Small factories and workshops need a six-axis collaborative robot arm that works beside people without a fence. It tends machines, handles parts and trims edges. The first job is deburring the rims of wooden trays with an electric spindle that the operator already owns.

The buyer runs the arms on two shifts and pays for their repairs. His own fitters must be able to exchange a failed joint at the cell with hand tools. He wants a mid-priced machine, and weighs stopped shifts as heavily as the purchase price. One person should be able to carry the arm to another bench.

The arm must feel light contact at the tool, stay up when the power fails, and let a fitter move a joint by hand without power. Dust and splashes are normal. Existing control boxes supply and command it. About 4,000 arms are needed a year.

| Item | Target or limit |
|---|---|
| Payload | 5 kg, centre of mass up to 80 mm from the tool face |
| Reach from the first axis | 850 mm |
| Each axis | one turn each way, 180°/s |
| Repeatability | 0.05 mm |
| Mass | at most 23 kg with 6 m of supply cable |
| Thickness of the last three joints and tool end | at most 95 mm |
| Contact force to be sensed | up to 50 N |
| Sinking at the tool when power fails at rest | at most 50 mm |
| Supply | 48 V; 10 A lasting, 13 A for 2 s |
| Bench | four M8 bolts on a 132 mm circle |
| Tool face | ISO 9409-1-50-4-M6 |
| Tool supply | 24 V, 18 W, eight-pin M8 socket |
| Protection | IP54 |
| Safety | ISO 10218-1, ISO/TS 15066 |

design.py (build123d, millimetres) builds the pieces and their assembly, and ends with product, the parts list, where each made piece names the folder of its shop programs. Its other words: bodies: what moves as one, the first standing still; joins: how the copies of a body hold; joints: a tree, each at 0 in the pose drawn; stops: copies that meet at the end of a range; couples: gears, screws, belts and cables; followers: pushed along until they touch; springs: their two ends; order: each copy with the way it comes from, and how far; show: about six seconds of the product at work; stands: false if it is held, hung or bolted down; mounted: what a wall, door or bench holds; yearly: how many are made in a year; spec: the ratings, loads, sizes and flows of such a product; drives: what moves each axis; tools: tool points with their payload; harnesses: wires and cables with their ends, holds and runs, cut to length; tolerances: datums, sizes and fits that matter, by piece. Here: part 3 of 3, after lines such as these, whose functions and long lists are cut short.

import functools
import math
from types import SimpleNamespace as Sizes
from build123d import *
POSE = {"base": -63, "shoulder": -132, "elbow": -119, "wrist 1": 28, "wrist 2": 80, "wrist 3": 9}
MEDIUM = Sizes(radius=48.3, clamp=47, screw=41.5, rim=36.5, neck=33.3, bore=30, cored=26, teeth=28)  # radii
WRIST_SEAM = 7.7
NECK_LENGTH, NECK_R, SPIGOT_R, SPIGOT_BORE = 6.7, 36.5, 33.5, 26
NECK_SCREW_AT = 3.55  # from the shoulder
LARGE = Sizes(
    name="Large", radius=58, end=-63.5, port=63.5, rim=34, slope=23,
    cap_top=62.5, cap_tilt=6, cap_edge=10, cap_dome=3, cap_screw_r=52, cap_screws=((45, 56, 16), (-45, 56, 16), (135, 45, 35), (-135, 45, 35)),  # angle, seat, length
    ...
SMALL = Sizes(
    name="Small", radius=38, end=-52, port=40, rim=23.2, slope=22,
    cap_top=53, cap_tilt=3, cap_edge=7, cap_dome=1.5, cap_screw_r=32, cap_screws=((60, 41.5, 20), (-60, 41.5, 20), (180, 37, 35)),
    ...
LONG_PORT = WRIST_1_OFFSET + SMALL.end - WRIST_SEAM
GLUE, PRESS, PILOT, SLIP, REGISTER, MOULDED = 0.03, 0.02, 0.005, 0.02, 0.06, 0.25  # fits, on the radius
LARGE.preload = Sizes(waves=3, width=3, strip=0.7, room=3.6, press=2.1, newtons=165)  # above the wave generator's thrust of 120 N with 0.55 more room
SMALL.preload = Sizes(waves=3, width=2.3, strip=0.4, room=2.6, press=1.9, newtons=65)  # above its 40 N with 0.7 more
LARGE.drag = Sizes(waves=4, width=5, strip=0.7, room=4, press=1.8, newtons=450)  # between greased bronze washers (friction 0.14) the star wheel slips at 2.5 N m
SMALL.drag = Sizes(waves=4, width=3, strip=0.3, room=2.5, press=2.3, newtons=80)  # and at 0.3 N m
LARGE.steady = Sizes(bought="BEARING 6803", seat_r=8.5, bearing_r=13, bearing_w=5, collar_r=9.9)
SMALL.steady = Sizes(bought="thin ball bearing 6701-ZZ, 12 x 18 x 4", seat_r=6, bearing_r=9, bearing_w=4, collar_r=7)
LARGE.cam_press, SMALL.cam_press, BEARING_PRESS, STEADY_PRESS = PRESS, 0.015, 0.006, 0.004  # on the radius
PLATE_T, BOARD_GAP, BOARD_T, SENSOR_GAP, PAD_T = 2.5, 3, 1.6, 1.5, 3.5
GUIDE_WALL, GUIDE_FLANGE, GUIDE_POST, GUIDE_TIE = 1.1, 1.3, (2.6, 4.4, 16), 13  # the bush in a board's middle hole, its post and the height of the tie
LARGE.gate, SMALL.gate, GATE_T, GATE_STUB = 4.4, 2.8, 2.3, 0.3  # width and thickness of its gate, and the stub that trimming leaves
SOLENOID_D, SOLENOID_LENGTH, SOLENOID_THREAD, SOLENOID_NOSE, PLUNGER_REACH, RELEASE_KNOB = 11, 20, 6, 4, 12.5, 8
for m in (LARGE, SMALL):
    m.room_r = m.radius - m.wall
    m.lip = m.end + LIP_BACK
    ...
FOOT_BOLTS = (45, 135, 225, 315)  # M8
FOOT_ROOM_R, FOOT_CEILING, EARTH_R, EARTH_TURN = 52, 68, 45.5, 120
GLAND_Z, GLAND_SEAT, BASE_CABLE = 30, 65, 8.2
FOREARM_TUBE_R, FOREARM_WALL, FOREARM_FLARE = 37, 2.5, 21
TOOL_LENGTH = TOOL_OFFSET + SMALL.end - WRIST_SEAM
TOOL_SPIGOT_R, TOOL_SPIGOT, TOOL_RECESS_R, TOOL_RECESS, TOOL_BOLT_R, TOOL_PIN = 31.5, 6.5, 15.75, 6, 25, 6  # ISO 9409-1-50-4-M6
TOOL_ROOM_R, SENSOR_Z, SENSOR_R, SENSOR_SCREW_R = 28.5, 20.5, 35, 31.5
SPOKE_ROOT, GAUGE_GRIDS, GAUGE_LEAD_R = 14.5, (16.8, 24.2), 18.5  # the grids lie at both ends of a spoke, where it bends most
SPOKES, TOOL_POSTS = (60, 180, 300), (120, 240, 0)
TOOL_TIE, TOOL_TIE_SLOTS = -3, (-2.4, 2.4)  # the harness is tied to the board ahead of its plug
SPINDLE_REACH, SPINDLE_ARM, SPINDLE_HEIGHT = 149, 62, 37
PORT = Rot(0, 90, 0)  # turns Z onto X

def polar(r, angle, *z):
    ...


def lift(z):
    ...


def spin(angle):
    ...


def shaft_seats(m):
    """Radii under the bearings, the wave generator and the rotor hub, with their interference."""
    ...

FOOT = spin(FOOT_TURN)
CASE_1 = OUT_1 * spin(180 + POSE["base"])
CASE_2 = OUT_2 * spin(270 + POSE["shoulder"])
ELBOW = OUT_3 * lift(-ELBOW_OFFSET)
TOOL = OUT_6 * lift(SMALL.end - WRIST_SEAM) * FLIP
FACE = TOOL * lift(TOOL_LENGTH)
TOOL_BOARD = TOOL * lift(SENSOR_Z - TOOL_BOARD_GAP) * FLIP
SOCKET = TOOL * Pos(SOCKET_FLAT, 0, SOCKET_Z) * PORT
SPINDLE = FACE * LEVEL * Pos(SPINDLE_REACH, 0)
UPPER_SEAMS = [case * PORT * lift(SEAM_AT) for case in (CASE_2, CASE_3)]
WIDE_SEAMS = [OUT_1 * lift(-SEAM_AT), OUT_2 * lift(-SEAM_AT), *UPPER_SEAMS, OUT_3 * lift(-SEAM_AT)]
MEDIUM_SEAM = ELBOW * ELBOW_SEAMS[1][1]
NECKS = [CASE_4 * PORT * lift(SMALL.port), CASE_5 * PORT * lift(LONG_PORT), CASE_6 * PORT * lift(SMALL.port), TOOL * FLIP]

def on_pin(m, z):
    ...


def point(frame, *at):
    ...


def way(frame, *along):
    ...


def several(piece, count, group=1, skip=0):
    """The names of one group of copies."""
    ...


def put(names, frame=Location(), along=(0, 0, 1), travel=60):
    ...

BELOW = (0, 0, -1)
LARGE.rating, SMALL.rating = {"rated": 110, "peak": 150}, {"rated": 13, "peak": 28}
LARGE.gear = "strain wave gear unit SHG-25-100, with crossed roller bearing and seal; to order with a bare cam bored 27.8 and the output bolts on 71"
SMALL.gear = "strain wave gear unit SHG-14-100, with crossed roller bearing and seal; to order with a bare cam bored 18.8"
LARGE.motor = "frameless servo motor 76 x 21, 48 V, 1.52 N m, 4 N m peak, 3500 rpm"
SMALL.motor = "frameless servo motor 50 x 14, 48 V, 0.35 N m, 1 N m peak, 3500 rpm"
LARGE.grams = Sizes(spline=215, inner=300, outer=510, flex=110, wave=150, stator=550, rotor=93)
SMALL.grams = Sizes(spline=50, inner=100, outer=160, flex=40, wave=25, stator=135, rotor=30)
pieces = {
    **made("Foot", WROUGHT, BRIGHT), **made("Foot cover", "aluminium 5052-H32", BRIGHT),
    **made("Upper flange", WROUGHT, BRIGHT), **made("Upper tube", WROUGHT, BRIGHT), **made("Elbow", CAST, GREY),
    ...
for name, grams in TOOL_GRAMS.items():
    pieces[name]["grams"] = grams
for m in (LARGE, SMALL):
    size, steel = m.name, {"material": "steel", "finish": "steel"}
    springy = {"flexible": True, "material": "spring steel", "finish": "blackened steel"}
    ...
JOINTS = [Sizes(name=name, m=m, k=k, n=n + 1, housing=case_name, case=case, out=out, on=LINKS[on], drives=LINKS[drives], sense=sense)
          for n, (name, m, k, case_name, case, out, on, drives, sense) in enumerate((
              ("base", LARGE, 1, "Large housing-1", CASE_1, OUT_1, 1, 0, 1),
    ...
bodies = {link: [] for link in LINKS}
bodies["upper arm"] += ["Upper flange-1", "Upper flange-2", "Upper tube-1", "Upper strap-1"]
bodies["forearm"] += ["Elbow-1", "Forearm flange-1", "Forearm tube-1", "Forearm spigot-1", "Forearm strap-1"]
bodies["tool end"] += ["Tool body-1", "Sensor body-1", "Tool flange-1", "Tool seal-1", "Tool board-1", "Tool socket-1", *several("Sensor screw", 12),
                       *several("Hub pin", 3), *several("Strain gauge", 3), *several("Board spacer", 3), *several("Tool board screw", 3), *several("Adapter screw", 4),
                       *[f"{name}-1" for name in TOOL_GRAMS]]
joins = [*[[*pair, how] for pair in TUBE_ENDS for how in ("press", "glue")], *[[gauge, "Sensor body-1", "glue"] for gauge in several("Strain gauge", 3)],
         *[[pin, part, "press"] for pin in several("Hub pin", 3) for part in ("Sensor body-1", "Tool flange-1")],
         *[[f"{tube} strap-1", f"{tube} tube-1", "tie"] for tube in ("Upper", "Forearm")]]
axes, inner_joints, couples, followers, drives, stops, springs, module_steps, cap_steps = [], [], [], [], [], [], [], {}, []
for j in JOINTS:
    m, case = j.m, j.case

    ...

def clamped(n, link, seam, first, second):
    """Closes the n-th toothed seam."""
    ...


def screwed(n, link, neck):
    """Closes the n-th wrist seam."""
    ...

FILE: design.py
order = [
    {"put": ["Foot-1"]}, put("Cable gland-1", FOOT, (1, 0, 0), 25), put("Earth screw-1", FOOT, BELOW, 80),
    *module_steps["base"], put("@base module", CASE_1, travel=30), *clamped(1, "foot", WIDE_SEAMS[0], "Foot-1", "Large output flange-1"),
    put("Foot cover-1", FOOT, BELOW, 15), put(several("Cover screw", 4), FOOT, BELOW, 20),
    *[{"put": [bolt], "path": [[0, 0, 25], [round(70 * v, 2) for v in way(FOOT, *polar(1, angle, 0))]]} for bolt, angle in zip(several("Foot bolt", 4), FOOT_BOLTS)],
    *module_steps["shoulder"], put("@shoulder module", CASE_2, travel=30), *clamped(2, "shoulder link", WIDE_SEAMS[1], "Large housing-1", "Large output flange-2"),
    {"group": "upper tube", "steps": [{"put": ["Upper tube-1"]}, put("Upper flange-1", UPPER_SEAMS[0], BELOW, 20), put("Upper flange-2", UPPER_SEAMS[1], BELOW, 20)]},
    put("@upper tube", UPPER_SEAMS[0], travel=30), *clamped(3, "upper arm", WIDE_SEAMS[2], "Large housing-2", "Upper flange-1"),
    *module_steps["elbow"], put("@elbow module", UPPER_SEAMS[0], travel=30), *clamped(4, "upper arm", WIDE_SEAMS[3], "Large housing-3", "Upper flange-2"),
    put("Elbow-1", ELBOW, BELOW, 30), *clamped(5, "forearm", WIDE_SEAMS[4], "Elbow-1", "Large output flange-3"),
    {"group": "forearm tube", "steps": [{"put": ["Forearm tube-1"]}, put("Forearm flange-1", MEDIUM_SEAM, BELOW, 20), put("Forearm spigot-1", MEDIUM_SEAM, travel=20)]},
    put("@forearm tube", MEDIUM_SEAM, travel=30), *clamped(6, "forearm", MEDIUM_SEAM, "Elbow-1", "Forearm flange-1"),
    *module_steps["wrist 1"], put("@wrist 1 module", NECKS[0], BELOW, 20), *screwed(1, "forearm", "Small housing-1"),
    *module_steps["wrist 2"], put("@wrist 2 module", NECKS[1], BELOW, 20), *screwed(2, "wrist 1 link", "Long housing-1"),
    *module_steps["wrist 3"], put("@wrist 3 module", NECKS[2], BELOW, 20), *screwed(3, "wrist 2 link", "Small housing-2"),
    {"group": "tool end", "steps": [
        {"put": ["Sensor body-1"]}, put(several("Strain gauge", 3), TOOL, BELOW, 10), put("Tool body-1", TOOL, BELOW, 20), put(several("Sensor screw", 6), TOOL, travel=20),
        put("Tool seal-1", TOOL, travel=10), put("Tool flange-1", TOOL, travel=15), put(several("Sensor screw", 6, 2), TOOL, BELOW, 40),
        put(several("Hub pin", 3), TOOL, BELOW, 40), put(several("Board spacer", 3), TOOL, BELOW, 35), put("Tool board-1", TOOL, BELOW, 35), put(several("Tool board screw", 3), TOOL, BELOW, 40),
        put("Tool socket-1", TOOL, (1, 0, 0), 15)]},
    put("@tool end", TOOL, travel=20), *screwed(4, "tool end", "Tool body-1"),
    *cap_steps, {"put": ["Upper strap-1", "Forearm strap-1"], "in_place": "wound"},
    put(["Tool adapter-1", *[f"Spindle {part}-1" for part in ("holder", "body", "nose", "plug")]], FACE, travel=15), put(several("Adapter screw", 4), FACE, travel=30),
    put("Tool plug-1", SOCKET, travel=15), put(["Large tray-1", "Small tray-1"], along=(0, -1, 0), travel=260),
]


# ---- Wiring
# Rails: 48 V from the control box, 4.2 A as a rule; it gives 10 A without end and 13 A for two seconds, and then trips. Lifting 5 kg at full reach
#   and speed takes 11 A; the controller slows a move of several joints that would take more. As far as the elbow each pole has two wires and contacts.
#   The elbow's outlet J5 feeds the wrists through 6 A (at rated torque and speed they take 5.1 with the tool), and that of wrist 3 the tool through 1 A.
#   Each drive board makes 5 V (encoders) and 3.3 V, 0.15 A (logic); the tool board 24 V, 0.8 A (tool socket) and 3.3 V.
# Motors: each on the three-phase bridge of its joint's board, by its own leads into J3; 0.16 N m an ampere.
# Brakes: each solenoid behind a 0.5 A fuse and two switches of that board, by its own leads into J4.
# Encoders: both code rings of a joint are read by chips under its board, with no cable.
# Force sensor: three gauges on the tool board's converter, by their own leads into J3 to J5; it is set to read 400 N on each spoke.
# Bus: RS-485 on a twisted white and blue pair beside the supply, terminated on the tool board.
# Stop button: on the pendant. The control box slows the arm, ends its telegrams and cuts the 48 V; without telegrams every board drops its bridge and brake.
# A harness is listed after the last link that it reaches, but is threaded, plug first, as each link goes on
SLEEVE = 13  # of braid, from a tie down past the edges of board and plate
BIGHT = (28, -16, -7)  # the shortest link gets its length to twist in from a bight in the port of wrist 3, below the star wheel
FREE = {"Base cable": (190, 38, 215, 48, 80), "Base to shoulder": (44, 162, 48), "Upper arm": (44, 395), "Forearm": (31, 300, 270, 48), "Wrist 1 to 2": (31, 148, 38),
        "Wrist 2 to 3": (31, 142, 38), "Wrist 3 to tool": (10, 122, 26), "Large leads": (88, 24), "Small leads": (66, 16), "Gauge leads": (24,), "Tool socket leads": (18,), "Spindle lead": (230,)}
# The links from board to board: nets by pin, wire sizes of supply and bus, and the bundle's radius
TRUNK = Sizes(nets=("+48V", "GND", "BUS_A", "+48V", "GND", "BUS_B"), supply="AWG20", bus="AWG24", r=1.9)
WRISTS = Sizes(nets=("+48V", "GND", "BUS_A", "BUS_B"), supply="AWG20", bus="AWG26", r=1.5)
TOOL_LINK = Sizes(nets=WRISTS.nets, supply="AWG26", bus="AWG26", r=1.1)
COLOURS = {"+48V": "red", "GND": "black", "BUS_A": "white", "BUS_B": "blue"}


def free(name, k=0):
    """The free length of the k-th run of a harness."""
    return FREE[name][k]


def socket(j, ref, **more):
    return {"board": f"{j.m.name} drive board-{j.k}", "ref": ref, **more}


def lead(copy, frame, row=(0, 1, 0), **more):
    """Wires that come with a unit, and leave it along the frame's X."""
    return {"on": copy, "by": "lead", "at": point(frame, 0, 0, 0), "out": way(frame, 1, 0, 0), "row": way(frame, *row), **more}


def link_wires(a, b, link, amps, fused=False):
    """Fine-stranded, thin-walled wires that slide on each other as they twist."""
    return [[net + ">+48V_OUT" * (fused and k == 0), f"{a}.{k + 1}", f"{b}.{k + 1}", f"{link.bus if 'BUS' in net else link.supply} {COLOURS[net]} PTFE flex", 0.06 if "BUS" in net else amps]
            for k, net in enumerate(link.nets)]


def shaft_tie(j, link):
    """Ends the joint's twist short of the plug."""
    m = j.m
    return {"tie": f"{m.name} wire guide-{j.k}", "at": point(j.case, m.wire_r - link.r, 0, m.board + BOARD_T + GUIDE_TIE), "along": way(j.case, 0, 0, 1)}


def up_the_shaft(j, start, twisting, still, ref="J1", bight=()):
    """Two runs: from the output side along the axis, where the wires twist, to the tie; and from there over to the plug."""
    m, (x, y) = j.m, j.m.sockets[ref]
    return [[start, twisting, *bight, point(j.case, 0, 0, m.tube_end - 4), point(j.case, 0, 0, m.board), "shaft tie"],
            ["shaft tie", still, point(j.case, x / 2 + 1.5, y / 2, m.board + (27 if m is LARGE else 21 if ref == "J5" else 25)), "b"]]


def shaft_end(j, ref="J1", **more):
    return socket(j, ref, keyed="it alone comes out of the shaft, and fits and reaches only this socket", **more)


def in_the_notch(j, below_tie=0):
    m = j.m
    return {"at": point(j.case, *polar(m.board_r - m.way / 2 + 0.2, -m.lead_turn, m.board + 7 - below_tie)), "along": way(j.case, *BELOW)}


def port_tie(j):
    return {"tie": f"{j.m.name} mounting plate-{j.k}", **in_the_notch(j)}


def over_the_edge(j, side):
    m = j.m
    return point(j.case, *polar(m.board_r - (9.5 if m is LARGE else 6) + side, side * m.lead_turn, m.board + (28 if m is LARGE else 21 - 2 * side)))


base, shoulder, elbow, wrist_1, wrist_2, wrist_3 = JOINTS
GLAND, EARTH = FOOT * Pos(GLAND_SEAT, 0, GLAND_Z), FOOT * spin(EARTH_TURN) * Pos(EARTH_R, 0, FOOT_CEILING)
harnesses = [
    {"name": "Base cable", "after": "@base module",  # only the start of its 6 m is drawn
     "ends": {"box": {"by": "open", "at": point(GLAND, 90, 145, BASE_CABLE - GLAND_Z), "out": way(FOOT, 0, -1, 0)},
              "cores": {"by": "strip", "at": point(GLAND, -28, 0, 0), "along": way(FOOT, -1, 0, 0)},
              "earth": {"on": "Earth screw-1", "by": "ring M4", "at": point(EARTH, 0, 0, 0), "out": way(EARTH, -1, 0, 0), "row": way(EARTH, *BELOW)},
              "b": shaft_end(base, fitted_in_place=True)},  # this housing goes on at the bench, once the cable is through its gland
     "holds": {"gland": {"by": "Cable gland-1", "at": point(GLAND, 10, 0, 0), "along": way(FOOT, 1, 0, 0)}, "shaft tie": shaft_tie(base, TRUNK)},
     "runs": [["box", free("Base cable"), "gland", free("Base cable", 1), "cores"], *up_the_shaft(base, "cores", *FREE["Base cable"][2:4]),
              ["cores", free("Base cable", 4), "earth"]],
     "cables": [{"kind": "7x0.5 screened cable", "d": BASE_CABLE, "from": "box", "to": "cores", "cores": [
         *[[net, str(k + 1), str(k + 1), " ".join(wire.split()[1::-1]), amps] for k, (net, _, _, wire, amps) in enumerate(link_wires("box", "cores", TRUNK, 5))],
         ["PE", "7", "7", "green-yellow 1 mm2", 0]]}],
     "wires": [*link_wires("cores", "b", TRUNK, 5), ["PE", "cores.7", "earth.1", "1 mm2 green-yellow silicone"]]},
    {"name": "Upper arm", "after": "@elbow module", "ends": {"a": socket(shoulder, "J2"), "b": socket(elbow, "J2")},
     "holds": {"tie a": port_tie(shoulder), "tie b": port_tie(elbow)},
     "runs": [["a", free("Upper arm"), over_the_edge(shoulder, -1), "tie a"],
              {"via": ["tie a", free("Upper arm", 1), *[point(seam, 0, 0, 10) for seam in UPPER_SEAMS], "tie b"], "cover": "braid"},
              ["tie b", free("Upper arm"), over_the_edge(elbow, -1), "b"]],
     "wires": link_wires("a", "b", TRUNK, 5)},
    {"name": "Forearm", "after": "@wrist 1 module", "ends": {"a": socket(wrist_1, "J2"), "b": shaft_end(elbow, "J5")},
     "holds": {"tie": port_tie(wrist_1), "shaft tie": shaft_tie(elbow, WRISTS),
               "mount": {"by": "glue", "on": "Forearm flange-1", "after": "Forearm spigot-1",  # a tie on a bonded mount, set before the tube goes on
                         "at": point(MEDIUM_SEAM, MEDIUM.bore - 3.6, 0, FOREARM_FLARE), "along": way(MEDIUM_SEAM, *BELOW)}},
     "runs": [["a", free("Forearm"), over_the_edge(wrist_1, -1), "tie"],
              {"via": ["tie", free("Forearm", 1), point(NECKS[0], 0, 0, 25), "mount"], "cover": "braid"}, *up_the_shaft(elbow, "mount", *FREE["Forearm"][2:], "J5")],
     "wires": link_wires("a", "b", WRISTS, 5.1, fused=True)},
    {"name": "Wrist 3 to tool", "after": "@tool end", "ends": {"a": {"board": "Tool board-1", "ref": "J1", "after": "Tool board-1"}, "b": shaft_end(wrist_3, "J5")},
     "holds": {"tie": {"tie": "Tool board-1", "after": "Tool board-1", "at": point(TOOL_BOARD, 0, TOOL_TIE, BOARD_T + TOOL_LINK.r), "along": way(TOOL_BOARD, 0, 1, 0)},
               "shaft tie": shaft_tie(wrist_3, TOOL_LINK)},
     "runs": [["a", free("Wrist 3 to tool"), "tie"], *up_the_shaft(wrist_3, "tie", *FREE["Wrist 3 to tool"][1:], "J5")], "wires": link_wires("a", "b", TOOL_LINK, 0.5, fused=True)}]

for name, port, shaft, link, amps in (("Base to shoulder", base, shoulder, TRUNK, 5), ("Wrist 1 to 2", wrist_2, wrist_1, WRISTS, 3.6), ("Wrist 2 to 3", wrist_3, wrist_2, WRISTS, 2)):
    harnesses.append({"name": name, "after": f"@{JOINTS[max(port.n, shaft.n) - 1].name} module", "ends": {"a": socket(port, "J2"), "b": shaft_end(shaft)},
                      "holds": {"tie": port_tie(port), "sleeve end": in_the_notch(port, SLEEVE), "shaft tie": shaft_tie(shaft, link)}, "wires": link_wires("a", "b", link, amps),
                      "runs": [["a", free(name), over_the_edge(port, -1), "tie"], {"via": ["tie", SLEEVE, "sleeve end"], "cover": "braid"},
                               *up_the_shaft(shaft, "sleeve end", *FREE[name][1:], bight=[point(port.case, *BIGHT)] if port is wrist_3 else [])]})

for j in JOINTS:
    m, large = j.m, j.m is LARGE
    coil = j.case * spin(m.lead_turn) * Pos(m.stator_r - 2.2, 0, m.stack_top + 3.3)
    solenoid = j.case * on_pin(m, m.solenoid + SOLENOID_LENGTH - 4) * spin(m.pin_turn + 110) * Pos(SOLENOID_D / 2, 0)
    harnesses += [
        {"name": f"{j.name} motor leads", "after": f"{m.name} drive board-{j.k}", "ends": {"motor": lead(f"{m.name} stator-{j.k}", coil), "board": socket(j, "J3")},
         "runs": [["motor", free(f"{m.name} leads"), point(coil, m.board_r - m.stator_r, 0, -1), point(j.case, *polar(m.board_r + 3, m.lead_turn, m.plate)), over_the_edge(j, 1), "board"]],
         "wires": [[f"PHASE_{phase}", f"motor.{k + 1}", f"board.{k + 1}", f"AWG{16 if large else 22} {colour} PTFE", 9.5 if large else 2.2]
                   for k, (phase, colour) in enumerate(zip("UVW", ("red", "white", "black")))]},
        {"name": f"{j.name} brake leads", "after": f"{m.name} drive board-{j.k}", "ends": {"coil": lead(f"Brake solenoid-{j.n}", solenoid), "board": socket(j, "J4")},
         "runs": [["coil", free(f"{m.name} leads", 1), "board"]],
         "wires": [["+48V_BRAKE", "coil.1", "board.1", "AWG26 red PTFE", 0.13], ["BRAKE", "coil.2", "board.2", "AWG26 blue PTFE", 0.13]]}]

for k, angle in enumerate(SPOKES):
    gauge = TOOL * spin(angle) * Pos(GAUGE_LEAD_R, 0, SENSOR_Z - 0.3) * PORT
    harnesses.append({"name": f"Gauge {k + 1} leads", "after": "Tool board-1",
                      "ends": {"gauge": lead(f"Strain gauge-{k + 1}", gauge), "board": {"board": "Tool board-1", "ref": f"J{3 + k}", "keyed": "each reaches only the socket beside its hole"}},
                      "runs": [["gauge", free("Gauge leads"), point(gauge, 11, 0, 0), "board"]],
                      "wires": [[net, f"gauge.{p + 1}", f"board.{p + 1}", f"AWG32 {colour} PTFE", 0.004]
                                for p, (net, colour) in enumerate((("EXCITE", "red"), (f"LEFT{k + 1}", "green"), (f"RIGHT{k + 1}", "white"), ("GND", "black")))]})

TOOL_PINS = (("AI2", "white", 0.01), ("AI3", "brown", 0.01), ("DI1", "green", 0.01), ("DI0", "yellow", 0.01),
             ("+24V", "grey", 0.8), ("DO1", "pink", 0.3), ("DO0", "blue", 0.3), ("GND", "red", 0.8))
harnesses += [
    {"name": "Tool socket leads", "after": "Tool socket-1",
     "ends": {"socket": lead("Tool socket-1", SOCKET * lift(-7) * PORT, pitch=0.85), "board": {"board": "Tool board-1", "ref": "J2", "fitted_in_place": True}},
     "runs": [["socket", free("Tool socket leads"), "board"]],
     "wires": [[net, f"socket.{k + 1}", f"board.{k + 1}", f"AWG28 {colour} PTFE", amps] for k, (net, colour, amps) in enumerate(TOOL_PINS)]},
    {"name": "Spindle lead",
     "ends": {"arm": {"on": "Tool socket-1", "drawn": "Tool plug-1", "by": "M8 8", "at": point(SOCKET, 0, 0, 57), "out": way(SOCKET, 0, 0, 1)},
              "spindle": {"on": "Spindle body-1", "drawn": "Spindle plug-1", "by": "M12 8", "at": point(SPINDLE, 0, 0, SPINDLE_HEIGHT + 49), "out": way(SPINDLE, 0, 0, 1)}},
     "runs": [["arm", free("Spindle lead"), point(SPINDLE, -45, 0, 175), "spindle"]],
     "cables": [{"kind": "8x0.25 cable", "d": 6, "from": "arm", "to": "spindle", "amps": 0.8}]}]
# Sizes that are held closer than the process's usual.
tolerances = {"Tool flange": {"general": "ISO 2768-mK", "datums": [[0, TOOL_BOLT_R, TOOL_LENGTH], [TOOL_RECESS_R, 0, TOOL_LENGTH - 3]], "features": [
    {"at": [TOOL_RECESS_R, 0, TOOL_LENGTH - 3], "size": "H7"}, {"at": [TOOL_SPIGOT_R, 0, TOOL_LENGTH - 3], "size": "h8"},
    {"at": [TOOL_BOLT_R, 0, TOOL_LENGTH - 3], "size": "H7", "position": 0.08}]}}

for m in (LARGE, SMALL):  # both shaft bearings are centred on the gear's own registers, and every step of the preload's chain is held to 0.05
    under, close = m.brim + m.brim_t, {"place": 0.05}
    tolerances[f"{m.name} end plate"] = {"general": "ISO 2768-mK", "datums": [[m.bolt_r, 0, under], [m.brim_r - PILOT, 0, under - 0.5]], "features": [
        {"at": [m.brim_r - PILOT, 0, under - 0.5], "size": "h6"}, {"at": [m.bearing_r, 0, m.rear_bearing + 3], "size": "H6", "position": 0.025, "ra": 0.8},
        {"at": [m.bearing_r - 1, 0, m.floor - 2], **close}]}
    tolerances[f"{m.name} output flange"] = {"general": "ISO 2768-mK", "datums": [[m.spline_r - 2, 0, m.spline], [m.spline_r + PILOT, 0, m.spline + 1]], "features": [
        {"at": [m.spline_r + PILOT, 0, m.spline + 1], "size": "H6"}, {"at": [m.bearing_r - BEARING_PRESS, 0, m.front_bearing + 2], "size": "JS6", "position": 0.02, "ra": 0.8},
        {"at": [m.bearing_r - 1, 0, m.front_bearing], **close}, {"at": [-m.tube_r, 0, m.tube_end + 2], "size": "H7"}]}
    tolerances[f"{m.name} shaft"] = {"general": "ISO 2768-mK", "datums": [[m.seat_r + 0.3, 0, m.spline], [shaft_seats(m)[0], 0, m.spline - 2]],
                                     "features": [{"at": [m.seat_r + 0.5, 0, m.rear_bearing], **close}]}
    tolerances[f"{m.name} rotor hub"] = {"general": "ISO 2768-mK", "datums": [[m.drag_r - 1, 0, m.drag_seat], [m.hub_seat_r, 0, m.stack]], "features": [
        {"at": [m.steady.bearing_r, 0, m.steady.z + 2], "size": "H7", "ra": 0.8}]}
for j in JOINTS:
    m = j.m
    tolerances[j.housing[:-2]] = {"general": "ISO 2768-mK", "datums": [[m.stator_r + 3, 0, m.floor], [m.gear_r, 0, m.brim]],
                                  "features": [{"at": [m.gear_r, 0, m.brim], "size": "H7"}, {"at": [m.stator_r + GLUE, 0, m.stack + 5], "size": "H8"}]}
# A wrist neck fits its spigot as H7/g6, so closely that the radial screws clamp it down.
spigot, neck = [SPIGOT_R - PILOT, 0, NECK_SCREW_AT], [SPIGOT_R, 0, -NECK_SCREW_AT]
tolerances["Forearm spigot"] = {"general": "ISO 2768-mK", "datums": [[NECK_R - 1, 0, NECK_LENGTH], spigot], "features": [{"at": spigot, "size": "h6"}]}
tolerances["Tool body"] = {"general": "ISO 2768-mK", "datums": [[TOOL_ROOM_R + 2, 0, 0], neck], "features": [{"at": neck, "size": "H7"}]}
tolerances["Small output flange"]["features"].append({"at": [PILOT - SPIGOT_R, 0, SMALL.end - WRIST_SEAM + NECK_SCREW_AT], "size": "h6"})
for name, port in (("Small housing", SMALL.port), ("Long housing", LONG_PORT)):
    tolerances[name]["features"].append({"at": [port + NECK_SCREW_AT, 0, SPIGOT_R], "size": "H7"})

RIM_PATH = [(5.3, 1.7, -6.6, 1.9, -0.7, 1.9), (1.1, -2.7, 7.4, -7.2, 2.2, -1.1), (2.3, -4.2, 11.8, -10.3, 1.4, -0.3),
            (12.1, -6.0, 17.1, -15.3, -5.4, 7.0), (15.1, -5.0, 14.8, -14.6, -7.5, 9.4), (20.9, 0, 1.3, -7.7, -11.3, 13.9),
            (28.5, 4.1, -11.1, -1.9, -16.1, 20.3), (28.9, 5.1, -16.0, 1.8, -16.4, 20.7), (16.4, 4.8, -22.6, 12.7, -8.3, 10.3),
            (11.3, 4.3, -19.9, 11.5, -4.9, 6.4)]
RAISED, SWUNG = (-30, 25, 70, -80, -50, -180), (60, 35, 90, -110, -70, 180)


def move(angles, seconds, **more):
    return {"move": dict(zip(POSE, angles)), "seconds": seconds, **more}


product = {
    "name": "UR5e six-axis collaborative robot arm",
    "yearly": 4000,
    "pieces": pieces,
    "bodies": bodies,
    "joins": joins,
    "joints": axes + inner_joints,
    "couples": couples,
    "followers": followers,
    "drives": drives,
    "stops": stops,
    "springs": springs,
    "tools": [{"on": "Tool flange-1", "at": point(TOOL, 0, 0, TOOL_LENGTH), "payload_kg": 5}],
    "tolerances": tolerances,
    "harnesses": harnesses,
    "order": order,
    "show": [move(RIM_PATH[0], 0.3), *[move(at, 0.22, steady=True) for at in RIM_PATH[1:] + RIM_PATH[:1]], move(RAISED, 1.1), move(SWUNG, 2), move([0] * 6, 1.1)],
    "stands": False,
    "mounted": ["Foot-1", *several("Foot bolt", 4), "Large tray-1", "Small tray-1"],
    "spec": {"grams": 20600, "volts": 48, "watts": 200, "ip": 54, "mates": [["Tool flange-1", "PCD 50"], ["Foot-1", "PCD 132"]]},
}
